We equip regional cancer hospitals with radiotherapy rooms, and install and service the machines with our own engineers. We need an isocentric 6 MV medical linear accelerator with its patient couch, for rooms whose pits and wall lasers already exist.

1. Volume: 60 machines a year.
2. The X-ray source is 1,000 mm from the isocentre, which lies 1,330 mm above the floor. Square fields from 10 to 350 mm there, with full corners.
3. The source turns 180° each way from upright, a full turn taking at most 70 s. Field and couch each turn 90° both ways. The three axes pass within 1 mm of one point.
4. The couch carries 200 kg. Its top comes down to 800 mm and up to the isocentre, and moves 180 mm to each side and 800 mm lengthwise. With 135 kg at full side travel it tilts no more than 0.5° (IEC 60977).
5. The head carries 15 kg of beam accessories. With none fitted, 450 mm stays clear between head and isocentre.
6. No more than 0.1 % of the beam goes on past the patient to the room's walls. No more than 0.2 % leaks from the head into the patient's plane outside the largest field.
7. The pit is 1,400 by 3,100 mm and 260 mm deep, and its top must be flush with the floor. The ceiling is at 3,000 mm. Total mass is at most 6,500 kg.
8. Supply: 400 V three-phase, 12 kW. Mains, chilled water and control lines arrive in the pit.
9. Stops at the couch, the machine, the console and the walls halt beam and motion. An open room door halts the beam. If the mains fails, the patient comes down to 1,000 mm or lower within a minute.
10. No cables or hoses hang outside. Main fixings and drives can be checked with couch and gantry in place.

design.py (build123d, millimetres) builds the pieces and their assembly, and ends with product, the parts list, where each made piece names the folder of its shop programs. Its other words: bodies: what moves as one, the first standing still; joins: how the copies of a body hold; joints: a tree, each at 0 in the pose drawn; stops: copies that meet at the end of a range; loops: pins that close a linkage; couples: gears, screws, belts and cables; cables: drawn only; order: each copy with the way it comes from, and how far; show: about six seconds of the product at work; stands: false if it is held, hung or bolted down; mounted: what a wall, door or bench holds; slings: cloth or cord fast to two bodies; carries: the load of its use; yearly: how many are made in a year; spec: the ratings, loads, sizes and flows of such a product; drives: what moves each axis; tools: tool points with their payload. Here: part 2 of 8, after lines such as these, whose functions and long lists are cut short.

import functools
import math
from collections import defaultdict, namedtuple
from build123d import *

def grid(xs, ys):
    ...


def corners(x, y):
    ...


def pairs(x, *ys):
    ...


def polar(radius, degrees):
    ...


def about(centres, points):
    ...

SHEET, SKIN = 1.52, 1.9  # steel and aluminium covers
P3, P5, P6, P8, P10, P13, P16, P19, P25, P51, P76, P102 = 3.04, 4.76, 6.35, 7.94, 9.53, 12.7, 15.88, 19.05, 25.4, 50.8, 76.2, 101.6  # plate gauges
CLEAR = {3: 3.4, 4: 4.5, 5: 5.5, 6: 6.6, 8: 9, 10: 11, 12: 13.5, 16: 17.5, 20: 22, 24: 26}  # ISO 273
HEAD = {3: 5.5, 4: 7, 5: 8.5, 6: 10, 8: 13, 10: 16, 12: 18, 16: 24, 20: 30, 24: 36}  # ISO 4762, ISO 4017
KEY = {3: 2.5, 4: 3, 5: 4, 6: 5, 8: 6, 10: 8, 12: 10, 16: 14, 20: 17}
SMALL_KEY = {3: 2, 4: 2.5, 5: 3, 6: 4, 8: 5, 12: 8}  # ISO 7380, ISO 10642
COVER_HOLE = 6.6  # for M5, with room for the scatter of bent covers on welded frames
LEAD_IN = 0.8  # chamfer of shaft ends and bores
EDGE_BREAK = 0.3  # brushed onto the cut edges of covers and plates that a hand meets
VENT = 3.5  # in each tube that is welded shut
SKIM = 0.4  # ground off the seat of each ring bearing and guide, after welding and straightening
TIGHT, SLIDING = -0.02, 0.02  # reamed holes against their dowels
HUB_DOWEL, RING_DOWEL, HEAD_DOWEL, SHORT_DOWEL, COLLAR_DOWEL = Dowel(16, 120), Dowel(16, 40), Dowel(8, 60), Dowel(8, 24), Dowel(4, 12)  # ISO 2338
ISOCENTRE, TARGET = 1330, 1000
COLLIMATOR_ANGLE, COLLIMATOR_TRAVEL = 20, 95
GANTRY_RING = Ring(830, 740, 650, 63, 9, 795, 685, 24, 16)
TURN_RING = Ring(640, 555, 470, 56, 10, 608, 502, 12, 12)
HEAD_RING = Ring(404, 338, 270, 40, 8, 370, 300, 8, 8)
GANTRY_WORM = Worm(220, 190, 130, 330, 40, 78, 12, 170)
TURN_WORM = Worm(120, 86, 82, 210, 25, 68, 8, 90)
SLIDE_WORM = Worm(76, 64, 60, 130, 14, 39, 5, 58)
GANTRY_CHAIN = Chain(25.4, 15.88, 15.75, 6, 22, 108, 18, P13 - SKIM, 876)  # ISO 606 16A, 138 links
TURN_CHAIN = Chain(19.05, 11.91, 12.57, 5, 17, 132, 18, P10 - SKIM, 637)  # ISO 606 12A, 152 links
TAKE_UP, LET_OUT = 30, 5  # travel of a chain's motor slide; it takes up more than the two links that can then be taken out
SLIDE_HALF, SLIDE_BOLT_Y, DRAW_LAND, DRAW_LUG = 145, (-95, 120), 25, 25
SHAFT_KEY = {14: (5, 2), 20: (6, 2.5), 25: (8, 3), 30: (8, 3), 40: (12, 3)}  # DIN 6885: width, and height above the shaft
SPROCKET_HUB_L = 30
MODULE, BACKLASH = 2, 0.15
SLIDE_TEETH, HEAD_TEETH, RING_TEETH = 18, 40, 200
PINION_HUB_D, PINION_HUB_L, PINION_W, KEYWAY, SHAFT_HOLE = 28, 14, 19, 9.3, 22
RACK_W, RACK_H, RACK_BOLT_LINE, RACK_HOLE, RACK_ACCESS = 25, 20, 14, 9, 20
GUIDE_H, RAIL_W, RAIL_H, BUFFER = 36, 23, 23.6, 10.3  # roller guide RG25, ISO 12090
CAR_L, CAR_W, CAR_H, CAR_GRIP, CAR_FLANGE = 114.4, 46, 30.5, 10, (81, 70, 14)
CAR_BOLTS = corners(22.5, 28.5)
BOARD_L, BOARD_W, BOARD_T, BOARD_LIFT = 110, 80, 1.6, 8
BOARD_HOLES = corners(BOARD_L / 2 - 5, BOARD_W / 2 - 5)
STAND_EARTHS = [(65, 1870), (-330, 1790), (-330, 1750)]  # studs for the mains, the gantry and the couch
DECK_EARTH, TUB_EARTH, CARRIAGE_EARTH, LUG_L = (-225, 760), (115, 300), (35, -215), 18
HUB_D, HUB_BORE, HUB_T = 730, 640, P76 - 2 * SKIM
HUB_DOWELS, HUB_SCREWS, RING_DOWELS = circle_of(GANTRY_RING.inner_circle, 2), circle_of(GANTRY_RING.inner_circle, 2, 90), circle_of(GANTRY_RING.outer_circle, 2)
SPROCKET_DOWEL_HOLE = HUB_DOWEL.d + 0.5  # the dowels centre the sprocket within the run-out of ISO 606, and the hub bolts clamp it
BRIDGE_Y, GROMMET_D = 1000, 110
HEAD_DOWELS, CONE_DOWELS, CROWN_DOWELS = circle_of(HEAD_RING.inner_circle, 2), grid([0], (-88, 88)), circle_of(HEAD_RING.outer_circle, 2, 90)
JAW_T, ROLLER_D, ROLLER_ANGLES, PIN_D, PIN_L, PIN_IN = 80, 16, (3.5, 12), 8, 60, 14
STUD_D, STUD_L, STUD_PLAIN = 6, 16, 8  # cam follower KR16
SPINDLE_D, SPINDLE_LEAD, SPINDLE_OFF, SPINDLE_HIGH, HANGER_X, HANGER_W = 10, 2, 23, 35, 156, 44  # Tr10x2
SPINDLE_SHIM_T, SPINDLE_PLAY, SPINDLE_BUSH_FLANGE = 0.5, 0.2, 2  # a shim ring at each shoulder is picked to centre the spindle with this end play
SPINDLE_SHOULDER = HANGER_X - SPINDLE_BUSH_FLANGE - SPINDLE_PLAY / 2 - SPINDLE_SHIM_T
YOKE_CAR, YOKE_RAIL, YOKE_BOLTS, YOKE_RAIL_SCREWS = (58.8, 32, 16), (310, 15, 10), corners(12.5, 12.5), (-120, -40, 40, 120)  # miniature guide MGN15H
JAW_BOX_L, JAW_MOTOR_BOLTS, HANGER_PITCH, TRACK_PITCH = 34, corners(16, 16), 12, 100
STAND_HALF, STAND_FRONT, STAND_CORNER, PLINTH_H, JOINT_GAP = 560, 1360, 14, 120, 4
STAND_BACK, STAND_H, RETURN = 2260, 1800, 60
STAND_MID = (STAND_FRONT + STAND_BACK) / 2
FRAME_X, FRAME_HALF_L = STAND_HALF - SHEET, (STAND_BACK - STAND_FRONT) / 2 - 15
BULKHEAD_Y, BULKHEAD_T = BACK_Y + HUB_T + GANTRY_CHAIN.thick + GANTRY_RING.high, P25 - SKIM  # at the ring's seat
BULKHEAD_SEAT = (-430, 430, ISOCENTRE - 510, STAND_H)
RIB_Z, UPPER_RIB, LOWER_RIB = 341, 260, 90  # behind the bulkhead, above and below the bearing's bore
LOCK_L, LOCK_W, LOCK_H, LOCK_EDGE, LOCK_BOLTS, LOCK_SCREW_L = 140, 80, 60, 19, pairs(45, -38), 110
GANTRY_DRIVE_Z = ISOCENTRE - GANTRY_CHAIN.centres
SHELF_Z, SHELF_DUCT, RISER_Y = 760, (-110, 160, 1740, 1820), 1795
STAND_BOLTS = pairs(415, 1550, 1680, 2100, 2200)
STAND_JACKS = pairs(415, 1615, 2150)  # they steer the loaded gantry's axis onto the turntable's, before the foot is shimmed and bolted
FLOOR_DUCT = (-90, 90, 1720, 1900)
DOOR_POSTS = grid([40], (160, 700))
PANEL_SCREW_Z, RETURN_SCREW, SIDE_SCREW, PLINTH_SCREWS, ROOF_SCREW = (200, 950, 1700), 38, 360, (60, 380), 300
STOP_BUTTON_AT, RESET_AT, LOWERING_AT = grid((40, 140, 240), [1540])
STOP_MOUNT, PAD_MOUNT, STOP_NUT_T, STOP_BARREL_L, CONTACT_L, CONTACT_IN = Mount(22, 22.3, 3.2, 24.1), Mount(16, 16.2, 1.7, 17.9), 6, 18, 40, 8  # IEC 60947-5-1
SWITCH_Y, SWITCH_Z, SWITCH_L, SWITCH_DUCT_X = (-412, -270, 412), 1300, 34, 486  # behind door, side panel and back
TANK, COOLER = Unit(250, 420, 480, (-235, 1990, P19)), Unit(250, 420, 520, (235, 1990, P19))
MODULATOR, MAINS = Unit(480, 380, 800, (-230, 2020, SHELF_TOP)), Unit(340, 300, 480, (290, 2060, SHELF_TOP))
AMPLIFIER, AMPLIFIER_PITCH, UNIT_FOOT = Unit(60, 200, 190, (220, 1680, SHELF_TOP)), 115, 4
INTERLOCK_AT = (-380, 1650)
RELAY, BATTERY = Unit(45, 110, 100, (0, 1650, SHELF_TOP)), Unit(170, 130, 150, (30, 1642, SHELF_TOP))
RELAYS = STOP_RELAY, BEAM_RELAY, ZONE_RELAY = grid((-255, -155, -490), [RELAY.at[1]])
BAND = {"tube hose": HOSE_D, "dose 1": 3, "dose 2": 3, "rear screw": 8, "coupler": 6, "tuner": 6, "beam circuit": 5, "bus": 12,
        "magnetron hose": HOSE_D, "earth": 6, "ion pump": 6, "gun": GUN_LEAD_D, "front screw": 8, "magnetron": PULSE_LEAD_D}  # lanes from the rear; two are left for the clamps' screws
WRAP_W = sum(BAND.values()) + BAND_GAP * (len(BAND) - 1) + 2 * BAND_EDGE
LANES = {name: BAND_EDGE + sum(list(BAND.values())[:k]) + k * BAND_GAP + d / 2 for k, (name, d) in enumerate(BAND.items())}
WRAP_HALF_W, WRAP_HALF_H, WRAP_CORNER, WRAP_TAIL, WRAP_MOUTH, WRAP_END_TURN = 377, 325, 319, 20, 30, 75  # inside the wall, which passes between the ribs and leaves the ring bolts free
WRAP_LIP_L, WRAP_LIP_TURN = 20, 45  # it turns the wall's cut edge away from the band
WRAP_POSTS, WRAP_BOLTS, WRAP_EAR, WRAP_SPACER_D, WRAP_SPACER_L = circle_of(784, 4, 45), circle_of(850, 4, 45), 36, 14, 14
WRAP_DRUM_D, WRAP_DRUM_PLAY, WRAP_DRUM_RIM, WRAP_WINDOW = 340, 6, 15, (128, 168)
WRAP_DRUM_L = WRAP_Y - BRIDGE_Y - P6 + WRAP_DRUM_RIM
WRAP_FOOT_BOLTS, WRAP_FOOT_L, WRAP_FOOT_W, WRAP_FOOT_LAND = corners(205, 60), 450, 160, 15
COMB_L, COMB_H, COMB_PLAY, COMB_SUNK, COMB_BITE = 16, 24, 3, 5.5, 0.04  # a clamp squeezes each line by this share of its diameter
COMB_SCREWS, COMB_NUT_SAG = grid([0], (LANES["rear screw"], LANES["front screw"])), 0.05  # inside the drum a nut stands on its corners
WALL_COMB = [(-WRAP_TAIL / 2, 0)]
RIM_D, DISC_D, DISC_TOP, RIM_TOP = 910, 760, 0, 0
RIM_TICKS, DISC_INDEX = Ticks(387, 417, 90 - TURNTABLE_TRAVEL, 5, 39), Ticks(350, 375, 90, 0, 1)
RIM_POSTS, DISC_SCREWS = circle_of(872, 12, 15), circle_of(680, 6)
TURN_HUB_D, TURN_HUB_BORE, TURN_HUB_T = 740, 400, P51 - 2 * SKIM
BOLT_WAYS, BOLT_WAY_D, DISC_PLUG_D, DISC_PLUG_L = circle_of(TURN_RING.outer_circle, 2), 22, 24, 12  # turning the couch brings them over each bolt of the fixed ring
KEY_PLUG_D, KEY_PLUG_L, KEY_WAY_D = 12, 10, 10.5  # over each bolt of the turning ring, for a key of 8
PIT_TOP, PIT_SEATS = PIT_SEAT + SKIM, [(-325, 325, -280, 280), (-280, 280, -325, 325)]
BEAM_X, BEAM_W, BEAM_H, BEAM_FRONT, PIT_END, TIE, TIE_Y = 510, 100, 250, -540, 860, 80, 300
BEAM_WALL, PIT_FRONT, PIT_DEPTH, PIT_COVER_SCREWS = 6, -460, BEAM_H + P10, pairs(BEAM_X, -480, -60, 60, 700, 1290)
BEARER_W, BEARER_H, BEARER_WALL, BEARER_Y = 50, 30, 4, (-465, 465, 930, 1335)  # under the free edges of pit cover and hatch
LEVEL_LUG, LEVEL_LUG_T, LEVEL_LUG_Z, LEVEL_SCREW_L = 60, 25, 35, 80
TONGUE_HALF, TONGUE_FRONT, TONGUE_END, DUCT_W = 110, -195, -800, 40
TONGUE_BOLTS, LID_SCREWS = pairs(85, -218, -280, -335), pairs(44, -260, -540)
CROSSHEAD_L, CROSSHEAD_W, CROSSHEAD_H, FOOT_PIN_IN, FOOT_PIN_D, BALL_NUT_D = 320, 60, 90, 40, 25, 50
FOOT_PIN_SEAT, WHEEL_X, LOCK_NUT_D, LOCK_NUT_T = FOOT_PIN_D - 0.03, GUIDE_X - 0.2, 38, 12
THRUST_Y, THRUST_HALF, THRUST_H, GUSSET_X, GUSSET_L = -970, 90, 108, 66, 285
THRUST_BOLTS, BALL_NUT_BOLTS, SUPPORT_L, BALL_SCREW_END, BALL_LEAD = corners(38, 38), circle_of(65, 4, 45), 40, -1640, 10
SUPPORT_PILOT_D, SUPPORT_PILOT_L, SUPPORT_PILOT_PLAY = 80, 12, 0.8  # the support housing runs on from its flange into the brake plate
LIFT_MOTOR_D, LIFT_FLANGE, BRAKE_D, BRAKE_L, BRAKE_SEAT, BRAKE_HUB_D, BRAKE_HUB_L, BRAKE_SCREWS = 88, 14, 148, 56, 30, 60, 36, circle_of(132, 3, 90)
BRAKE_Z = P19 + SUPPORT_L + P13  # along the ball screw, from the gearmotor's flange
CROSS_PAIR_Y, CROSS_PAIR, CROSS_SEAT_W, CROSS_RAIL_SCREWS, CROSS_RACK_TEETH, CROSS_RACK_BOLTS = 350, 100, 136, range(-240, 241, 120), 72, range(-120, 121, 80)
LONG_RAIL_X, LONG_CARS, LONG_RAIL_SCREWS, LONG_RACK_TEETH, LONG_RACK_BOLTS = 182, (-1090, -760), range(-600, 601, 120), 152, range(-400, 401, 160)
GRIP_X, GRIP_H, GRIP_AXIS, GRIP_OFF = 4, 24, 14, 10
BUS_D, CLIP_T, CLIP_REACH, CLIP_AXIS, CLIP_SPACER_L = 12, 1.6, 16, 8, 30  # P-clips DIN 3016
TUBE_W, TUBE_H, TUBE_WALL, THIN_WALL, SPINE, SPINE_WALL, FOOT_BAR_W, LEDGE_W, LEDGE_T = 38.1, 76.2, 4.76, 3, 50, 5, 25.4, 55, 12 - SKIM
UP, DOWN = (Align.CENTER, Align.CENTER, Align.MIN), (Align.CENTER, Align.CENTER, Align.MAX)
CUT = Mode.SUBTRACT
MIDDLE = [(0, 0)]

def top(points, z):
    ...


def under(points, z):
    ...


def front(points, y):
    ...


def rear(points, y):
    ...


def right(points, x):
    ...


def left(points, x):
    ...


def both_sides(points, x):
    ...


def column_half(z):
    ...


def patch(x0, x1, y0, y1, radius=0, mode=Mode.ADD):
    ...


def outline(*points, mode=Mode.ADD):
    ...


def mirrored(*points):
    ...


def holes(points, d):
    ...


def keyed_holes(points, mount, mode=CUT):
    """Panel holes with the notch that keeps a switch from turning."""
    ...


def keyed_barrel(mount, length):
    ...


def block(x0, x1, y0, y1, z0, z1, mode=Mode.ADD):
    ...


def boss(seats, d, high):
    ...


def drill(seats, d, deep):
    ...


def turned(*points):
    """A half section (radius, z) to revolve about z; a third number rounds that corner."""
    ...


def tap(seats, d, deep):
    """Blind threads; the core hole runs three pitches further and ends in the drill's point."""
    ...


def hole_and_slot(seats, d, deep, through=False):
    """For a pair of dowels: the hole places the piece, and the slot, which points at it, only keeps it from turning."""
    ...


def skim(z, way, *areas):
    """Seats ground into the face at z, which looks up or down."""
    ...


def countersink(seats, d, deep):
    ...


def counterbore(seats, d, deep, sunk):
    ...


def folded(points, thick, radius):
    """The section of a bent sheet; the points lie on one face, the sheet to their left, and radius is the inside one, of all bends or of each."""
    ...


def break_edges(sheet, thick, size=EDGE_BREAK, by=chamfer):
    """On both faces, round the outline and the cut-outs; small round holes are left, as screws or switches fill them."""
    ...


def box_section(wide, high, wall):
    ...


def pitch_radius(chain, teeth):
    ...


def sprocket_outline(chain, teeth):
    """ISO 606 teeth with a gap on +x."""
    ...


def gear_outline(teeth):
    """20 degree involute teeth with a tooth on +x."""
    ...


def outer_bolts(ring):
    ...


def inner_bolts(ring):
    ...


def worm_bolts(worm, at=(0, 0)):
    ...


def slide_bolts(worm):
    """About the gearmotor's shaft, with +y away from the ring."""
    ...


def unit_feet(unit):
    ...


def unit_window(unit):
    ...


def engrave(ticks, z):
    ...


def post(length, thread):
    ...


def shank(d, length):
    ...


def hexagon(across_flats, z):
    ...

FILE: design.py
@functools.cache
def make_screw(name):
    """A screw by its standard and size, such as ISO4762 M8x30."""
    standard, size = name.split(" M")
    d, length = map(int, size.split("x"))
    with BuildPart() as part:
        if standard == "ISO4762":
            revolve(turned((0, d), (HEAD[d] / 2 - d / 10, d), (HEAD[d] / 2, 0.9 * d), (HEAD[d] / 2, 0), (d / 2, 0), *shank(d, length)), Axis.Z)
            extrude(hexagon(KEY[d], d), -0.55 * d, mode=CUT)
        elif standard == "ISO7380":
            rim = d * (0.95 if d < 6 else 0.875)
            revolve(turned((0, 0.55 * d), (0.45 * rim, 0.55 * d), (0.8 * rim, 0.35 * d), (rim, 0.08 * d), (rim, 0), (d / 2, 0), *shank(d, length)), Axis.Z)
            extrude(hexagon(SMALL_KEY[d], 0.55 * d), -0.35 * d, mode=CUT)
        elif standard == "ISO10642":
            revolve(turned((0, 0), (1.12 * d, 0), (d / 2, -0.62 * d), *shank(d, length)), Axis.Z)
            extrude(hexagon(SMALL_KEY[d], 0), -0.44 * d, mode=CUT)
        elif standard == "ISO4017":
            revolve(turned((0, 0), (d / 2, 0), *shank(d, length)), Axis.Z)
            extrude(hexagon(HEAD[d], 0), 0.625 * d)
        else:
            revolve(turned((0, 0), (d / 2, 0), *shank(d, length)), Axis.Z)
            if standard == "ISO4026":
                extrude(hexagon(d / 2, 0), -0.39 * length, mode=CUT)
    return part.part


def make_thin_nut(d, across_flats):
    with BuildPart() as part:
        extrude(hexagon(across_flats, 0), d / 2)
        Hole(d / 2)
    return part.part


def make_lock_nut(d, across_flats, hexagon_h, high):
    with BuildPart() as part:
        extrude(hexagon(across_flats, 0), hexagon_h)
        Cylinder(across_flats / 2 - 0.25, high, align=UP)
        Hole(d / 2)
    return part.part


def make_washer(bore, d, thick):
    with BuildPart() as part:
        Cylinder(d / 2, thick, align=UP)
        Hole(bore / 2)
    return part.part


# ================================================================ bought drive units
def make_fixed_ring(ring, dowels=(), dowel=None, outside=True, tapped=False):
    edge, race, bolts = (ring.outer, ring.race + 0.1, outer_bolts(ring)) if outside else (ring.inner, ring.race, inner_bolts(ring))
    high = ring.high - ring.step
    with BuildPart() as part:
        revolve(turned((edge / 2, 0), (race / 2, 0), (race / 2, high), (edge / 2, high, 2)), Axis.Z)
        if tapped:
            drill(top(bolts, high), ring.bolt, high)
        else:
            counterbore(top(bolts, high), ring.bolt, high, ring.bolt + 1)
        if dowels:
            hole_and_slot(under(dowels, 0), dowel.d + SLIDING, 20)
    return part.part


def make_turning_ring(ring, dowels=()):
    with BuildPart() as part:
        revolve(turned((ring.inner / 2, ring.step, 2), (ring.race / 2, ring.step), (ring.race / 2, ring.high), (ring.inner / 2, ring.high)), Axis.Z)
        drill(top(inner_bolts(ring), ring.high), ring.bolt, ring.high)
        if dowels:
            hole_and_slot(top(dowels, ring.high), HUB_DOWEL.d + SLIDING, 16)
            tap(top(HUB_SCREWS, ring.high), 12, 18)
    return part.part


def make_geared_ring():
    with BuildPart() as part:
        with BuildSketch(Plane.XY.offset(HEAD_RING.step)):
            add(gear_outline(RING_TEETH), rotation=COLLIMATOR_ANGLE + 180 / RING_TEETH)
            holes(MIDDLE, HEAD_RING.race + 0.1)
            holes(outer_bolts(HEAD_RING), HEAD_RING.bolt)
        extrude(amount=HEAD_RING.high - HEAD_RING.step)
        hole_and_slot(top(CROWN_DOWELS, HEAD_RING.high), SHORT_DOWEL.d + SLIDING, 12)
    return part.part


def make_worm_gearmotor(worm):
    """Worm box under z = 0, motor and brake along +x, potentiometer and cam switches behind the output."""
    half, worm_line = worm.box / 2, [((worm.box - worm.motor_d) / 2 - 2, -worm.deep / 2)]
    with BuildPart() as part:
        Box(worm.box, worm.box, worm.deep, align=DOWN)
        fillet(part.edges().filter_by(Axis.Z), worm.box / 12)
        boss(right(worm_line, half - worm.box / 12), worm.motor_d * 0.8, worm.box / 4)
        boss(right(worm_line, half + worm.box / 8), worm.motor_d, worm.motor_l * 0.68)
        boss(right(worm_line, half), worm.motor_d * 0.75, worm.motor_l)
        boss(under(MIDDLE, -worm.deep), worm.box * 0.55, worm.deep * 0.3)
        boss(right(worm_line, half + worm.motor_l), 18, 12)
        drill(top(MIDDLE, 0), worm.shaft_d + 0.06, worm.deep * 0.8)
        drill(top(worm_bolts(worm), 0), worm.bolt, 2.5 * worm.bolt)
    return part.part


def make_worm_output(worm):
    with BuildPart() as part:
        boss(top(MIDDLE, -worm.deep * 0.8 + 0.1), worm.shaft_d - 0.02, worm.deep * 0.8 - 0.1 + worm.shaft_l)
        chamfer(part.edges().sort_by(Axis.Z)[-1], 0.8)
        wide, proud = SHAFT_KEY[worm.shaft_d]
        block(0, worm.shaft_d / 2 + proud, -wide / 2 + 0.02, wide / 2 - 0.02, worm.shaft_l - min(42, 2.25 * worm.shaft_d), worm.shaft_l - 4)
    return part.part


def make_drive_sprocket(chain, worm):
    wide, proud = SHAFT_KEY[worm.shaft_d]
    with BuildPart() as part:
        extrude(sprocket_outline(chain, chain.pinion), chain.thick, dir=(0, 0, 1))
        boss(under(MIDDLE, 0), worm.shaft_d + 36, SPROCKET_HUB_L)
        Hole(worm.shaft_d / 2)
        block(0, worm.shaft_d / 2 + proud + 0.3, -wide / 2, wide / 2, -SPROCKET_HUB_L, chain.thick, CUT)
        drill(right([(0, -SPROCKET_HUB_L / 2)], worm.shaft_d / 2 + 18), 6, 18)
    return part.part


def motor_slide(worm):
    """Carries a chain's gearmotor over a window in the frame; the draw bolt pulls it toward +y."""
    half = slide_bolts(worm)[-1][0] + 23
    with BuildPart() as part:
        with BuildSketch():
            RectangleRounded(2 * half, 2 * SLIDE_HALF, 15)
            holes(MIDDLE, worm.shaft_d + 20)
            holes(worm_bolts(worm), CLEAR[worm.bolt])
            with Locations(*about([(0, (LET_OUT - TAKE_UP) / 2)], slide_bolts(worm))):
                SlotCenterToCenter(TAKE_UP + LET_OUT, CLEAR[12], 90, mode=CUT)
            patch(-10, 10, SLIDE_HALF - DRAW_LAND - 40, SLIDE_HALF - DRAW_LAND, 4, CUT)
        extrude(amount=P19)
        drill(rear([(0, P19 / 2)], SLIDE_HALF), 10, DRAW_LAND)
    return part.part


def make_gantry_slide():
    return motor_slide(GANTRY_WORM)


def make_turntable_slide():
    return motor_slide(TURN_WORM)


def make_draw_lug():
    with BuildPart() as part:
        block(-DRAW_LUG, DRAW_LUG, 0, DRAW_LUG, 0, DRAW_LUG)
        drill(front([(0, P19 / 2)], 0), CLEAR[10], DRAW_LUG)
    return part.part


LOCK_Z = ISOCENTRE - pitch_radius(GANTRY_CHAIN, GANTRY_CHAIN.wheel)


def make_lock_block():
    """Its screw, at the origin, runs its dog point into a tooth gap of the gantry's sprocket."""
    with BuildPart() as part:
        block(-LOCK_L / 2, LOCK_L / 2, LOCK_EDGE - LOCK_W, LOCK_EDGE, 0, LOCK_H)
        drill(top(MIDDLE, LOCK_H), 20, LOCK_H)
        drill(top(LOCK_BOLTS, LOCK_H), CLEAR[16], LOCK_H)
    return part.part


def make_lock_screw():
    with BuildPart() as part:
        revolve(turned((0, 0), (10, 0), (10, 13 - LOCK_SCREW_L), (7.5, 13 - LOCK_SCREW_L), *shank(15, LOCK_SCREW_L)), Axis.Z)
        extrude(hexagon(24, 0), 14)
    return part.part


def make_chain(chain, phase):
    """The large wheel is at the origin and the small one on +x. The link plates are drawn as two bands"""
    large, small = pitch_radius(chain, chain.wheel), pitch_radius(chain, chain.pinion)
    leaves = math.degrees(math.acos((large - small) / chain.centres))
    on_small = lambda r, angle: Vector(polar(r, angle)) + Vector(chain.centres, 0)
    wheel = [Vector(polar(large, a)) for a in sorted((phase + 360 * k / chain.wheel) % 360 for k in range(chain.wheel)) if leaves < a < 360 - leaves]
    pinion = [on_small(small, a) for a in (360 * k / chain.pinion - 180 for k in range(chain.pinion)) if abs(a) < leaves + 180 / chain.pinion]
    runs = [a + (b - a) * (k / n) for a, b in ((wheel[0], pinion[-1]), (wheel[-1], pinion[0])) for n in [round((b - a).length / chain.pitch)] for k in range(1, n)]
    with BuildPart() as part:
        with BuildSketch(Plane.XY.offset(chain.inside / 2), Plane.XY.offset(-chain.inside / 2 - chain.plates)):
            for out, mode in ((chain.high / 2, Mode.ADD), (-chain.high / 2, CUT)):
                with BuildLine():
                    wrap = CenterArc((0, 0), large + out, leaves, 360 - 2 * leaves)
                    end = CenterArc((chain.centres, 0), small + out, -leaves, 2 * leaves)
                    Line(wrap @ 1, end @ 0)
                    Line(end @ 1, wrap @ 0)
                make_face(mode=mode)
        extrude(amount=chain.plates)
        boss([Pos(p.X, p.Y, -chain.inside / 2) for p in wheel + pinion + runs], chain.roller, chain.inside)
    return part.part


def rail_section(play=0.0):
    with BuildSketch(Plane.YZ) as section:
        low, half = GUIDE_H - RAIL_H, RAIL_W / 2 + play
        outline(*mirrored((half, low - play), (half, low + 3), (half - 3, low + 6), (half, low + 9), (half, GUIDE_H)))
    return section.sketch


def make_guide_rail(length, screws):
    with BuildPart() as part:
        extrude(rail_section(), length / 2, both=True)
        with Locations(*top(pairs((length - BUFFER) / 2, 0), 8)):
            Box(BUFFER, RAIL_W, GUIDE_H - 8, align=UP)
        drill(top(grid(screws, [0]), GUIDE_H), 6, 12)
    return part.part


def make_guide_car():
    with BuildPart() as part:
        Box(CAR_L, CAR_W, CAR_H, align=UP)
        Box(*CAR_FLANGE, align=UP)
        extrude(rail_section(0.04), CAR_L, both=True, mode=CUT)
        drill(top(CAR_BOLTS, CAR_H), CLEAR[6], CAR_H)
        drill(top(CAR_BOLTS, CAR_H), HEAD[6] + 0.8, CAR_H - CAR_GRIP)
    return part.part


def make_lift_gearmotor():
    """Gear, motor and brake in line under z = 0; the potentiometer and cam switches stand out toward +y."""
    with BuildPart() as part:
        Box(100, 100, LIFT_FLANGE, align=DOWN)
        chamfer(part.edges().filter_by(Axis.Z), 5)
        revolve(turned((0, 0), (LIFT_MOTOR_D / 2, 0), (LIFT_MOTOR_D / 2, -255, 2), (40, -255), (40, -295, 4), (0, -295)), Axis.Z)
        boss(rear([(0, -65)], 30), 50, 38)
        drill(top(MIDDLE, 0), 32.06, 3)
        drill(top(MIDDLE, -3), 40.06, 47)
        drill(top(THRUST_BOLTS, 0), CLEAR[10], LIFT_FLANGE)
    return part.part


def make_lift_output():
    wide, proud = SHAFT_KEY[20]
    with BuildPart() as part:
        boss(under(MIDDLE, -0.1), 32, 3)
        boss(under(MIDDLE, -3.1), 40, 46.8)
        drill(top(MIDDLE, 0), 20, 42)
        block(0, 10 + proud + 0.2, -wide / 2, wide / 2, -42, 0, CUT)
    return part.part


def make_ball_screw():
    """32 x 10, its keyed end under z = 0 and the brake's keyed seat past the bearing; the groove is left out"""
    shoulder, thread, end = P19 + SUPPORT_L + SUPPORT_PILOT_L, BRAKE_Z + BRAKE_HUB_L, THRUST_Y - BALL_SCREW_END
    seat = BRAKE_SEAT / 2 + 0.01
    with BuildPart() as part:
        revolve(turned((0, -40), (9.99, -40), (9.99, 2), (12.5, 2), (12.5, shoulder), (seat - 0.5, shoulder), (seat, shoulder + 0.5), (seat, thread), (16, thread), (16, end - 1), (15, end), (0, end)), Axis.Z)
        for d, start in ((20, -36), (BRAKE_SEAT, BRAKE_Z + 2)):
            wide, proud = SHAFT_KEY[d]
            block(0, d / 2 + proud, -wide / 2 + 0.02, wide / 2 - 0.02, start, start + 32)
    return part.part


def make_lift_brake():
    """It holds the ball screw itself, against at most 38 N m, if key, gear or the motor's brake should fail."""
    with BuildPart() as part:
        revolve(turned((BRAKE_HUB_D / 2 + 0.5, 0), (BRAKE_D / 2, 0), (BRAKE_D / 2, BRAKE_L, 2), (BRAKE_HUB_D / 2 + 0.5, BRAKE_L)), Axis.Z)
        drill(top(BRAKE_SCREWS, BRAKE_L), CLEAR[6], BRAKE_L)
    return part.part


def make_brake_hub():
    wide, proud = SHAFT_KEY[BRAKE_SEAT]
    with BuildPart() as part:
        Cylinder(BRAKE_HUB_D / 2, BRAKE_HUB_L, align=UP)
        Hole(BRAKE_SEAT / 2)
        block(0, BRAKE_SEAT / 2 + proud + 0.3, -wide / 2, wide / 2, 0, BRAKE_HUB_L, CUT)
    return part.part


def make_ball_nut():
    with BuildPart() as part:
        revolve(turned((16.03, -CROSSHEAD_W), (BALL_NUT_D / 2 - 0.02, -CROSSHEAD_W), (BALL_NUT_D / 2 - 0.02, 0), (40, 0), (40, 12), (22, 12), (22, 24), (16.03, 24)), Axis.Z)
        drill(top(BALL_NUT_BOLTS, 12), CLEAR[8], 12)
    return part.part


def make_support_housing():
    """Two of its three rows face the lock nut, and take the pull of the loaded scissors."""
    with BuildPart() as part:
        with BuildSketch():
            RectangleRounded(100, 100, 8)
            holes(THRUST_BOLTS, CLEAR[10])
        extrude(amount=SUPPORT_L)
        boss(top(MIDDLE, SUPPORT_L), SUPPORT_PILOT_D, SUPPORT_PILOT_L)
        chamfer(part.edges().sort_by(Axis.Z)[-1], LEAD_IN)
        Hole(42.06 / 2)
    return part.part


def make_bearing_nut():
    with BuildPart() as part:
        Cylinder(LOCK_NUT_D / 2, LOCK_NUT_T, align=UP)
        Hole(12.5)
        with PolarLocations(LOCK_NUT_D / 2, 4):
            Box(4, 5, LOCK_NUT_T, align=UP, mode=CUT)
    return part.part


def make_jaw_gearmotor():
    with BuildPart() as part:
        Box(HANGER_W, HANGER_W, JAW_BOX_L, align=UP)
        boss(rear([(0, JAW_BOX_L / 2)], HANGER_W / 2), 32, 70)
        boss(top(MIDDLE, JAW_BOX_L), 24, 14)
        drill(under(MIDDLE, 0), 16.06, 24)
        drill(under(JAW_MOTOR_BOLTS, 0), CLEAR[3], JAW_BOX_L)
    return part.part


def make_jaw_output():
    with BuildPart() as part:
        boss(top(MIDDLE, 0.1), 16, 23.8)
        with BuildSketch():
            Circle(4)
            patch(3.02, 5, -5, 5, mode=CUT)
        extrude(amount=20, mode=CUT)
    return part.part


def make_jaw_spindle():
    """Right-hand thread on one half and left-hand on the other, drawn plain"""
    shoulder, end = SPINDLE_SHOULDER, HANGER_X + P10
    with BuildPart() as part:
        revolve(turned((0, -end), (3.98, -end), (3.98, -shoulder), (SPINDLE_D / 2, -shoulder), (SPINDLE_D / 2, shoulder), (3.98, shoulder), (3.98, end + 18), (0, end + 18)), Axis.Z)
        block(3, 5, -5, 5, end, end + 18, CUT)
    return part.part


def make_spindle_bush():
    with BuildPart() as part:
        revolve(turned((4, -9), (6, -9), (6, 0), (8, 0), (8, SPINDLE_BUSH_FLANGE), (4, SPINDLE_BUSH_FLANGE)), Axis.Z)
    return part.part


def make_cam_follower():
    with BuildPart() as part:
        revolve(turned((0, 12), (ROLLER_D / 2, 12, 0.5), (ROLLER_D / 2, 0.8), (6, 0.8), (6, 0), (STUD_D / 2, 0), *shank(STUD_D, STUD_L)), Axis.Z)
        extrude(hexagon(4, 12), -4, mode=CUT)
    return part.part


def make_dowel(d, length):
    with BuildPart() as part:
        Cylinder(d / 2, length, align=UP)
        chamfer(part.edges().filter_by(GeomType.CIRCLE), d / 10)
    return part.part


def yoke_rail_section(play=0.0):
    half, high = YOKE_RAIL[1] / 2 + play, YOKE_RAIL[2] + play
    with BuildSketch(Plane.YZ) as section:
        outline(*mirrored((half, 0), (half, 5.5), (half - 1.5, 7), (half, 8.5), (half, high)))
    return section.sketch


def make_yoke_rail():
    with BuildPart() as part:
        extrude(yoke_rail_section(), YOKE_RAIL[0] / 2, both=True)
        drill(under(grid(YOKE_RAIL_SCREWS, [0]), 0), 4, 8.5)
    return part.part


def make_yoke_car():
    long, wide, high = YOKE_CAR
    with BuildPart() as part:
        block(-long / 2, long / 2, -wide / 2, wide / 2, 4, high)
        extrude(yoke_rail_section(0.03), long, both=True, mode=CUT)
        drill(top(YOKE_BOLTS, high), 3, 4.5)
    return part.part


# ================================================================ gears and racks
def pinion(teeth):
    with BuildPart() as part:
        Cylinder(PINION_HUB_D / 2, PINION_HUB_L, align=UP)
        extrude(Pos(0, 0, PINION_HUB_L) * gear_outline(teeth), PINION_W, dir=(0, 0, 1))
        Hole(SLIDE_WORM.shaft_d / 2)
        chamfer(part.faces().sort_by(Axis.Z)[0].edges(), LEAD_IN)
        wide, _ = SHAFT_KEY[SLIDE_WORM.shaft_d]
        block(0, KEYWAY, -wide / 2, wide / 2, 0, PINION_HUB_L + PINION_W, CUT)
        drill(right([(0, PINION_HUB_L / 2)], PINION_HUB_D / 2), 4, PINION_HUB_D / 2)
    return part.part


def make_slide_pinion():
    return pinion(SLIDE_TEETH)


def make_collimator_pinion():
    return pinion(HEAD_TEETH)


def rack_bolts(places):
    return grid(places, [-RACK_BOLT_LINE])


def rack(teeth, bolts):
    """The pitch line lies on x, with a gap at the origin; the teeth point to +y. It hangs in wide holes, and is set to its pinion."""
    step, slope = math.pi * MODULE, math.tan(math.radians(20))
    gap = step / 4 + BACKLASH / 2
    with BuildPart() as part:
        with BuildSketch():
            patch(-(teeth + 1) * step / 2, (teeth + 1) * step / 2, MODULE - RACK_W, MODULE)
            with GridLocations(step, 0, teeth + 1, 1):
                outline(*mirrored((gap - 1.25 * MODULE * slope, -1.25 * MODULE), (gap + MODULE * slope, MODULE)), mode=CUT)
        extrude(amount=RACK_H)
        tap(top(rack_bolts(bolts), RACK_H), 5, 12)
    return part.part


def make_lateral_rack():
    return rack(CROSS_RACK_TEETH, CROSS_RACK_BOLTS)


def make_long_rack():
    return rack(LONG_RACK_TEETH, LONG_RACK_BOLTS)


def chain_wheel(chain, ring):
    with BuildPart() as part:
        with BuildSketch():
            add(sprocket_outline(chain, chain.wheel))
            holes(MIDDLE, ring.inner - 14)
            holes(inner_bolts(ring), CLEAR[ring.bolt])
        extrude(amount=chain.thick)
    return part.part


def make_gantry_sprocket():
    wheel = chain_wheel(GANTRY_CHAIN, GANTRY_RING)
    with BuildPart() as part:
        add(wheel)
        drill(under(HUB_DOWELS, 0), SPROCKET_DOWEL_HOLE, GANTRY_CHAIN.thick)
        drill(under(HUB_SCREWS, 0), CLEAR[12], GANTRY_CHAIN.thick)
    return part.part


def make_turntable_sprocket():
    wheel = chain_wheel(TURN_CHAIN, TURN_RING)
    with BuildPart() as part:
        add(wheel)
        drill(under(BOLT_WAYS, 0), BOLT_WAY_D, TURN_CHAIN.thick)
    return part.part


def circuit_board():
    with BuildPart() as part:
        with BuildSketch():
            Rectangle(BOARD_L, BOARD_W)
            holes(BOARD_HOLES, 3.2)
        extrude(amount=BOARD_T)
    return part.part


def make_drive_board():
    return circuit_board()


def make_interlock_board():
    return circuit_board()


# ================================================================ floor frame, grouted into the pit
def make_floor_beam():
    with BuildPart() as part:
        extrude(Plane.XZ * box_section(BEAM_W, BEAM_H, BEAM_WALL), (STAND_BACK - BEAM_FRONT) / 2, both=True)
        drill(top([(0, y - (STAND_BACK + BEAM_FRONT) / 2) for x, y in PIT_COVER_SCREWS if x > 0], BEAM_H / 2), 6, BEAM_WALL)
    return part.part


def make_floor_tie():
    with BuildPart() as part:
        extrude(Plane.YZ * box_section(TIE, TIE, BEAM_WALL), BEAM_X - BEAM_W / 2, both=True)
        drill(under(MIDDLE, -TIE / 2), VENT, BEAM_WALL)
    return part.part


def make_sole_plate():
    with BuildPart() as part:
        with BuildSketch():
            patch(BEAM_W / 2 - BEAM_X, BEAM_X - BEAM_W / 2, STAND_FRONT + 10, STAND_BACK - 15)
            patch(-370, 370, STAND_FRONT + 150, STAND_BACK - 135, 60, CUT)
            holes(STAND_BOLTS, 24)
        extrude(amount=P25)
        break_edges(part, P25)
    return part.part


def make_pit_plate():
    drive, half = TURN_CHAIN.centres, TURN_WORM.box / 2 + 5
    with BuildPart() as part:
        with BuildSketch():
            patch(BEAM_W / 2 - BEAM_X, BEAM_X - BEAM_W / 2, PIT_FRONT, PIT_END)
            holes(MIDDLE, 400)
            holes(outer_bolts(TURN_RING) + about([(0, drive)], slide_bolts(TURN_WORM)), 12)
            patch(-half, half + TURN_WORM.motor_l + 25, drive - half - LET_OUT, drive + half + TAKE_UP, 10, CUT)  # the gearmotor drops in from above
            patch(-400, -150, 480, PIT_END - 70, 40, CUT)
            patch(170, 400, 430, 520, 40, CUT)
        extrude(amount=P19)
        skim(P19, 1, *PIT_SEATS)
    return part.part


def make_hatch_bearer():
    with BuildPart() as part:
        extrude(Plane.YZ * box_section(BEARER_W, BEARER_H, BEARER_WALL), BEAM_X - BEAM_W / 2, both=True)
        drill(under(MIDDLE, -BEARER_H / 2), VENT, BEARER_WALL)
    return part.part


def make_levelling_lug():
    with BuildPart() as part:
        Box(LEVEL_LUG, LEVEL_LUG, LEVEL_LUG_T, align=UP)
        Hole(10)
    return part.part


def make_pit_end():
    with BuildPart() as part:
        with BuildSketch():
            patch(-BEAM_X - BEAM_W / 2, BEAM_X + BEAM_W / 2, -PIT_DEPTH, -P10, 9)
        extrude(amount=P5)
    return part.part


def floor_plate(start, end):
    with BuildPart() as part:
        with BuildSketch():
            patch(-BEAM_X - BEAM_W / 2, BEAM_X + BEAM_W / 2, start, end, 3)
            holes(MIDDLE, RIM_D + 2)
        extrude(amount=P10)
        countersink(top([(x, y) for x, y in PIT_COVER_SCREWS if start < y < end], P10), 6, P10)
        break_edges(part, P10)
    return part.part


def make_pit_cover():
    return floor_plate(BEAM_FRONT - P5, -0.5)


def make_pit_hatch():
    """Lifts out over the turntable's chain and gearmotor with the couch in place."""
    return floor_plate(0.5, STAND_FRONT - 1)


def make_rim_post():
    return post(RIM_TOP - P6 - PIT_TOP, 6)


# ================================================================ turntable
KEY_WAYS = inner_bolts(TURN_RING)
ARM_WAYS = [(x, y) for x, y in KEY_WAYS if abs(x) < TONGUE_HALF and y < TONGUE_FRONT]  # those that the couch's arm covers


def make_floor_rim():
    with BuildPart() as part:
        with BuildSketch():
            Circle(RIM_D / 2)
            Circle(DISC_D / 2 + 2, mode=CUT)
        extrude(amount=P6)
        break_edges(part, P6)
        countersink(top(RIM_POSTS, P6), 6, P6)
        engrave(RIM_TICKS, P6)
    return part.part


def make_floor_disc():
    with BuildPart() as part:
        with BuildSketch():
            Circle(DISC_D / 2)
            holes(TONGUE_BOLTS, CLEAR[16])
            holes(BOLT_WAYS, DISC_PLUG_D)
            holes(KEY_WAYS, KEY_PLUG_D)
            patch(-DUCT_W / 2, DUCT_W / 2, -DISC_D / 2 + 25, TONGUE_FRONT - 25, 10, CUT)
        extrude(amount=P13)
        break_edges(part, P13)
        countersink(top(DISC_SCREWS, P13), 8, P13)
        engrave(DISC_INDEX, P13)
    return part.part

def screw_plug(d, length):
    with BuildPart() as part:
        revolve(turned((0, 0), (d / 2, 0), *shank(d, length)), Axis.Z)
        extrude(hexagon(d / 2, 0), -length / 2, mode=CUT)
    return part.part


def make_disc_plug():
    return screw_plug(DISC_PLUG_D, DISC_PLUG_L)


def make_key_plug():
    return screw_plug(KEY_PLUG_D, KEY_PLUG_L)


def make_turntable_hub():
    with BuildPart() as part:
        with BuildSketch():
            Circle(TURN_HUB_D / 2)
            Circle(TURN_HUB_BORE / 2, mode=CUT)
            patch(-30, 30, -320, -150, 20, CUT)
            holes(BOLT_WAYS, BOLT_WAY_D)
            holes([polar(315, a) for a in range(-40, 221, 20) if a % 60], 64)
        extrude(amount=TURN_HUB_T)
        countersink(top(inner_bolts(TURN_RING), TURN_HUB_T), TURN_RING.bolt, TURN_HUB_T)
        drill(top(TONGUE_BOLTS, TURN_HUB_T), 16, TURN_HUB_T)
        tap(top(DISC_SCREWS, TURN_HUB_T), 8, 20)
    return part.part


# ================================================================ stand frame
def amplifier_places():
    return [(AMPLIFIER.at[0] + k * AMPLIFIER_PITCH, AMPLIFIER.at[1]) for k in range(3)]


def make_stand_foot():
    with BuildPart() as part:
        with BuildSketch():
            patch(-FRAME_X, FRAME_X, STAND_MID - FRAME_HALF_L, STAND_MID + FRAME_HALF_L)
            patch(*FLOOR_DUCT, 30, CUT)
            patch(-320, 320, 1530, 1680, 40, CUT)
            holes(STAND_BOLTS, CLEAR[24])
            holes(STAND_JACKS, 20)
            for unit in (TANK, COOLER):
                unit_window(unit)
                holes(about([unit.at[:2]], unit_feet(unit)), 8)
        extrude(amount=P19)
        break_edges(part, P19)
    return part.part


def make_stand_bulkhead():
    half = GANTRY_WORM.box / 2 + 5
    with BuildPart() as part:
        with BuildSketch():
            patch(P13 - FRAME_X, FRAME_X - P13, P19, STAND_H - 12)
            holes([(0, ISOCENTRE)], GANTRY_RING.inner - 30)
            holes(about([(0, ISOCENTRE)], outer_bolts(GANTRY_RING)), CLEAR[GANTRY_RING.bolt])
            holes(about([(0, LOCK_Z)], LOCK_BOLTS), 16)
            holes(about([(0, ISOCENTRE)], RING_DOWELS), RING_DOWEL.d + TIGHT)
            holes([(0, LOCK_Z), *pairs(SWITCH_DUCT_X, SWITCH_Z + 30)], CLEAR[20])
            patch(-half, half, GANTRY_DRIVE_Z - half - TAKE_UP, GANTRY_DRIVE_Z + half + LET_OUT, 15, CUT)
            holes([(x, GANTRY_DRIVE_Z - y) for x, y in slide_bolts(GANTRY_WORM)], 12)
            with Locations(*pairs(330, 400)):
                RectangleRounded(260, 600, 50, mode=CUT)
        extrude(amount=P25)
        skim(P25, 1, BULKHEAD_SEAT)
        tap(under(about([(0, ISOCENTRE)], WRAP_BOLTS), 0), 6, 15)
    return part.part


def stand_rib(deep, thick):
    with BuildPart() as part:
        with BuildSketch() as sketch:
            patch(P13 - FRAME_X, FRAME_X - P13, 0, deep)
            chamfer(sketch.vertices().group_by(Axis.Y)[0], 15)  # clears the bulkhead's welds
            holes([(x, 0) for x, z in outer_bolts(GANTRY_RING) if abs(z - RIB_Z) < 40], 40)  # keep the rib's welds off the ring bolts' heads
        extrude(amount=thick)
    return part.part


def make_upper_rib():
    return stand_rib(UPPER_RIB, P13)


def make_lower_rib():
    return stand_rib(LOWER_RIB, P19)


def stand_side_screws():
    """The screws of doors, back, side panels and plinth on one side of the stand, measured from its middle."""
    half = (STAND_BACK - STAND_FRONT) / 2
    return pairs(half - RETURN_SCREW, *PANEL_SCREW_Z) + pairs(SIDE_SCREW, *PANEL_SCREW_Z) + [p for y in PLINTH_SCREWS for p in pairs(half - y, PLINTH_H / 2)]


def make_stand_wall():
    near, far, low, high = -190, 320, SHELF_Z + 70, STAND_H - 130
    with BuildPart() as part:
        with BuildSketch(mode=Mode.PRIVATE) as windows:  # the brace between them ties the bearing's top to the rear post
            outline((near, low), (far - 45, low), (near, high - 75))
            outline((far, high), (near + 45, high), (far, low + 75))
            fillet(windows.vertices(), 25)
        with BuildSketch():
            patch(-FRAME_HALF_L, FRAME_HALF_L, P19, STAND_H - SHEET)
            patch(near, far, 170, SHELF_Z - 80, 60, CUT)
            add(windows.sketch, mode=CUT)
            holes(stand_side_screws(), 5)
            holes(grid(SWITCH_Y, [SWITCH_Z]), 12)
        extrude(amount=P13)
        tap(rear(pairs(ROOF_SCREW, P13 / 2), STAND_H - SHEET), 5, 14)
    return part.part


def make_stand_shelf():
    with BuildPart() as part:
        with BuildSketch():
            patch(P13 - FRAME_X, FRAME_X - P13, BULKHEAD_Y + BULKHEAD_T, STAND_MID + FRAME_HALF_L - 10)
            patch(*SHELF_DUCT, 25, CUT)
            patch(190, 480, 1800, 1860, 25, CUT)
            for unit in (MODULATOR, MAINS):
                unit_window(unit)
                holes(about([unit.at[:2]], unit_feet(unit)), 8)
            holes(about(amplifier_places(), unit_feet(AMPLIFIER)) + about(RELAYS, unit_feet(RELAY)) + about([BATTERY.at[:2]], unit_feet(BATTERY)), 5)
            holes(about([INTERLOCK_AT], BOARD_HOLES), 3)
            holes(STAND_EARTHS, 6)
        extrude(amount=P10)
    return part.part


def make_stand_tie():
    with BuildPart() as part:
        extrude(Plane.YZ * box_section(SPINE, SPINE, SPINE_WALL), FRAME_X - P13, both=True)
        drill(under(MIDDLE, -SPINE / 2), VENT, SPINE_WALL)
    return part.part


def make_door_post():
    return post(BULKHEAD_Y - SKIM - STAND_FRONT - SHEET, 5)


def make_grommet(d=GROMMET_D, plate=P6):
    r = d / 2
    with BuildPart() as part:
        revolve(turned((r - 3, -3, 2), (r + 2, -3), (r + 2, 0), (r, 0), (r, plate), (r + 2, plate), (r + 2, plate + 3), (r - 3, plate + 3, 2)), Axis.Z)
    return part.part


def make_cable_clamp():  # its two halves are drawn as one
    with BuildPart() as part:
        Box(16, 40, GRIP_H, align=UP)
        Hole(CLEAR[4] / 2)
        drill(right([(-GRIP_OFF, GRIP_AXIS)], 8), BUS_D, 16)
        drill(right([(GRIP_OFF, GRIP_AXIS)], 8), 7, 16)
    return part.part


def make_cable_clip():
    """The cable runs along x, on the +y side of the screw."""
    eye = [(CLIP_REACH, CLIP_AXIS)]
    with BuildPart() as part:
        with BuildSketch():
            patch(-6, 6, -6, CLIP_REACH)
            holes(MIDDLE, CLEAR[5])
        extrude(amount=CLIP_T)
        boss(right(eye, -6), BUS_D + 2 * CLIP_T, 12)
        drill(right(eye, 6), BUS_D, 12)
    return part.part


def make_earth_lug():
    with BuildPart() as part:
        with BuildSketch():
            Circle(6)
            patch(0, LUG_L, -2, 2)
            holes(MIDDLE, 6.4)
        extrude(amount=1)
        boss(right([(0, 3.2)], LUG_L - 9), 6, 9)
    return part.part


# ================================================================ cable wrap
def make_wrap_plate():
    with BuildPart() as part:
        with BuildSketch():
            RectangleRounded(2 * (WRAP_HALF_W + P3), 2 * (WRAP_HALF_H + P3), WRAP_CORNER + P3)
            for bolt in WRAP_BOLTS[:2]:
                SlotCenterPoint((0, 0), bolt, WRAP_EAR)
            holes(MIDDLE, WRAP_DRUM_D + 2 * WRAP_DRUM_PLAY)
            holes(WRAP_POSTS + WRAP_BOLTS, CLEAR[6])
        extrude(amount=P3)
        break_edges(part, P3)
    return part.part


def make_wrap_wall():
    """It begins with a lip and the clamp's seat, and ends further in, so that the band leaves through the mouth between."""
    heel = Vector(WRAP_MOUTH + WRAP_CORNER * (1 - math.tan(math.radians(WRAP_END_TURN) / 2)) - WRAP_HALF_W, -WRAP_HALF_H)
    end = heel + Vector(polar(WRAP_CORNER * math.tan(math.radians(WRAP_END_TURN) / 2) + WRAP_TAIL, 180 - WRAP_END_TURN))
    seat = Vector(-WRAP_HALF_W, -WRAP_TAIL)
    lip = seat + Vector(polar(WRAP_LIP_L, 270 - WRAP_LIP_TURN))
    with BuildPart() as part:
        extrude(folded([lip, seat, *pairs(WRAP_HALF_W, WRAP_HALF_H), (WRAP_HALF_W, -WRAP_HALF_H), heel, end], P3, [2 * P3] + 4 * [WRAP_CORNER]), WRAP_W, dir=(0, 0, 1))
        drill(right(about(WALL_COMB, COMB_SCREWS), -WRAP_HALF_W), CLEAR[5], P3)
    return part.part


def make_wrap_post():
    return post(WRAP_W, 6)


def make_wrap_drum():
    """The band comes out of its window, and is clamped beside it."""
    with BuildPart() as part:
        with BuildSketch(Plane.XY.offset(-WRAP_DRUM_RIM)):
            Circle(WRAP_DRUM_D / 2)
            holes(MIDDLE, WRAP_DRUM_D - 2 * P3)
        extrude(amount=WRAP_DRUM_L)
        with BuildSketch():
            outline((0, 0), *(polar(WRAP_DRUM_D, angle) for angle in WRAP_WINDOW))
        extrude(amount=WRAP_W, mode=CUT)
        drill(left(COMB_SCREWS, -WRAP_DRUM_D / 2), CLEAR[5], 2 * P3)
    return part.part


def make_wrap_foot():
    with BuildPart() as part:
        with BuildSketch():
            Circle(WRAP_DRUM_D / 2 + WRAP_FOOT_LAND)
            RectangleRounded(WRAP_FOOT_L, WRAP_FOOT_W, 20)
            holes(MIDDLE, WRAP_DRUM_D - 2 * WRAP_FOOT_LAND)
            holes(WRAP_FOOT_BOLTS, CLEAR[6])
        extrude(amount=P6)
    return part.part


def make_wrap_clamp():
    """A comb that presses each line of the band onto the drum or the wall."""
    with BuildPart() as part:
        block(-COMB_L / 2, COMB_L / 2, COMB_PLAY, WRAP_W - COMB_PLAY, 0, COMB_H)
        fillet(part.edges().filter_by(Axis.Y).group_by(Axis.Z)[-1], 2)
        with BuildSketch(Plane.YZ):
            for name, d in BAND.items():
                if "screw" not in name:
                    with Locations((LANES[name], 0)):
                        SlotOverall(2 * d * (1 - COMB_BITE), d, 90)
        extrude(amount=COMB_L, both=True, mode=CUT)
        counterbore(top(COMB_SCREWS, COMB_H), 5, COMB_H, COMB_SUNK)
    return part.part


# ================================================================ stand covers
COVER_LOW, COVER_HIGH = PLINTH_H + 2, STAND_H - SHEET - 0.5


def make_right_door(edge_break=EDGE_BREAK):
    with BuildPart() as part:
        section = folded([(JOINT_GAP / 2, 0), (STAND_HALF, 0), (STAND_HALF, RETURN)], SHEET, STAND_CORNER - SHEET)
        extrude(Pos(0, 0, COVER_LOW) * section, COVER_HIGH - COVER_LOW, dir=(0, 0, 1))
        drill(front([(0, ISOCENTRE)], 0), HUB_D + 12, SHEET)
        drill(front(DOOR_POSTS, 0), COVER_HOLE, SHEET)
        drill(right(grid([RETURN_SCREW], PANEL_SCREW_Z), STAND_HALF), COVER_HOLE, SHEET)
        break_edges(part, SHEET, edge_break)
    return part.part


def make_left_door(edge_break=EDGE_BREAK):
    door = make_right_door(edge_break)
    with BuildPart() as part:
        mirror(door, Plane.YZ)
    return part.part


def stand_wrap(leg):
    return folded([(-STAND_HALF, leg), (-STAND_HALF, 0), (STAND_HALF, 0), (STAND_HALF, leg)], SHEET, STAND_CORNER - SHEET)


def make_stand_back(edge_break=EDGE_BREAK):
    with BuildPart() as part:
        extrude(Pos(0, 0, COVER_LOW) * stand_wrap(RETURN), COVER_HIGH - COVER_LOW, dir=(0, 0, 1))
        with BuildSketch(Plane.XZ):
            with Locations((0, 330), (0, STAND_H - 200)), GridLocations(220, 24, 4, 6):
                SlotOverall(180, 8)
        extrude(amount=-SHEET, mode=CUT)
        drill(both_sides(grid([RETURN_SCREW], PANEL_SCREW_Z), STAND_HALF), COVER_HOLE, SHEET)
        break_edges(part, SHEET, edge_break)
    return part.part


def make_plinth(edge_break=EDGE_BREAK):
    with BuildPart() as part:
        extrude(Pos(0, 0, 1) * stand_wrap(STAND_MID - STAND_FRONT - 0.5), PLINTH_H - 1, dir=(0, 0, 1))
        drill(both_sides(grid(PLINTH_SCREWS, [PLINTH_H / 2]), STAND_HALF), COVER_HOLE, SHEET)
        break_edges(part, SHEET, edge_break)
    return part.part


def make_stand_panel():
    half = STAND_MID - STAND_FRONT - RETURN - JOINT_GAP
    with BuildPart() as part:
        with BuildSketch():
            patch(-half, half, COVER_LOW, COVER_HIGH, 2)
            holes(pairs(SIDE_SCREW, *PANEL_SCREW_Z), COVER_HOLE)
            holes([RESET_AT, LOWERING_AT], 12.4)
            keyed_holes([STOP_BUTTON_AT], STOP_MOUNT)
        extrude(amount=SHEET)
        break_edges(part, SHEET)
    return part.part


def make_stand_roof():
    with BuildPart() as part:
        with BuildSketch():
            RectangleRounded(2 * STAND_HALF, STAND_BACK - STAND_FRONT, STAND_CORNER)
            holes(corners(FRAME_X - P13 / 2, ROOF_SCREW), COVER_HOLE)
        extrude(amount=SHEET)
        break_edges(part, SHEET)
    return part.part


# ================================================================ bought units in the stand
def unit_base(unit, bolt):
    with BuildSketch() as base:
        RectangleRounded(unit.wide + 46, unit.deep, 6)
        holes(unit_feet(unit), CLEAR[bolt])
    return base.sketch


def make_pulse_tank():
    with BuildPart() as part:
        extrude(unit_base(TANK, 8), UNIT_FOOT)
        Box(TANK.wide - 20, TANK.deep - 20, TANK.high, align=UP)
        block(-TANK.wide / 2, TANK.wide / 2, -TANK.deep / 2, TANK.deep / 2, TANK.high - 12, TANK.high)
        boss(top(grid([0], (-120, 0, 120)), TANK.high), 50, 40)
    return part.part


def make_water_cooler():
    """Reservoir, pump and plate heat exchanger on one skid."""
    with BuildPart() as part:
        extrude(unit_base(COOLER, 8), UNIT_FOOT)
        boss(top([(0, 95)], 0), 220, COOLER.high)
        boss(top([(0, 95)], COOLER.high), 60, 20)
        boss(top([(-55, -120)], 0), 120, 90)
        boss(top([(-55, -120)], 90), 100, 230)
        block(25, 115, -190, -40, 0, 380)
        boss(front([(-55, 50), (70, 320)], 40), 28, 130)
        boss(top(grid([70], (-160, -110)), 380), 20, 25)
    return part.part


def make_modulator():
    with BuildPart() as part:
        extrude(unit_base(MODULATOR, 8), UNIT_FOOT)
        Box(MODULATOR.wide, MODULATOR.deep, MODULATOR.high, align=UP)
        with Locations(*rear(grid([0], range(120, 760, 80)), MODULATOR.deep / 2)):
            Box(MODULATOR.wide - 100, 30, 6, mode=CUT)
        boss(top(pairs(110, 0), MODULATOR.high), 150, 25)
    return part.part


def make_mains_unit():
    with BuildPart() as part:
        extrude(unit_base(MAINS, 8), UNIT_FOOT)
        Box(MAINS.wide, MAINS.deep, MAINS.high, align=UP)
        with Locations(*right(grid(range(-100, 101, 50), [MAINS.high - 110]), MAINS.wide / 2)):
            Box(36, 70, 8)
    return part.part


def make_servo_amplifier():
    with BuildPart() as part:
        extrude(unit_base(AMPLIFIER, 5), UNIT_FOOT)
        Box(AMPLIFIER.wide, AMPLIFIER.deep, AMPLIFIER.high, align=UP)
        with Locations(*top(grid([AMPLIFIER.wide / 2], range(-60, 61, 20)), 20)):
            Box(30, 10, AMPLIFIER.high, align=UP, mode=CUT)
        block(-20, 0, -70, 70, AMPLIFIER.high, AMPLIFIER.high + 14)
    return part.part


def make_stop_button():
    with BuildPart() as part:
        revolve(turned((0, 0), (15, 0), (15, 16), (20, 16), (20, 28, 8), (0, 28)), Axis.Z)
        keyed_barrel(STOP_MOUNT, STOP_BARREL_L)
    return part.part


def make_contact_block():
    """Two break contacts on the holder that latches onto the end of the stop button's barrel."""
    with BuildPart() as part:
        Box(30, 40, CONTACT_L, align=UP)
        chamfer(part.faces().sort_by(Axis.Z)[-1].edges().filter_by(Axis.X), 8)
        drill(under(MIDDLE, 0), STOP_MOUNT.barrel, CONTACT_IN)
    return part.part


def make_push_button():
    with BuildPart() as part:
        revolve(turned((0, -28), (6, -28), (6, 0), (9, 0), (9, 4), (6, 4), (6, 7, 1), (0, 7)), Axis.Z)
    return part.part


def make_cover_switch():
    """Screwed into a plate from inside; its plunger is drawn pressed in by the cover on the plate's far face."""
    with BuildPart() as part:
        revolve(turned((0, -P13), (2.5, -P13, 1), (2.5, -10), (6, -10), (6, 0), (8, 0), (8, SWITCH_L, 2), (0, SWITCH_L)), Axis.Z)
        extrude(hexagon(17, 0), 6)
    return part.part


def make_control_box(unit):
    with BuildPart() as part:
        extrude(unit_base(unit, 5), UNIT_FOOT)
        Box(unit.wide, unit.deep, unit.high - 12, align=UP)
        Box(unit.wide, unit.deep - 24, unit.high, align=UP)
    return part.part


# ================================================================ gantry frame
def column_outline(low, high):
    outline(*mirrored((column_half(low), low), (column_half(high), high)))


def make_gantry_hub():
    with BuildPart() as part:
        with BuildSketch():
            Circle(HUB_D / 2)
            holes(MIDDLE, HUB_BORE)
            holes(inner_bolts(GANTRY_RING), CLEAR[GANTRY_RING.bolt])
            holes(HUB_DOWELS, HUB_DOWEL.d + TIGHT)
        extrude(amount=HUB_T)
        countersink(top(HUB_SCREWS, HUB_T), 12, HUB_T)
    return part.part
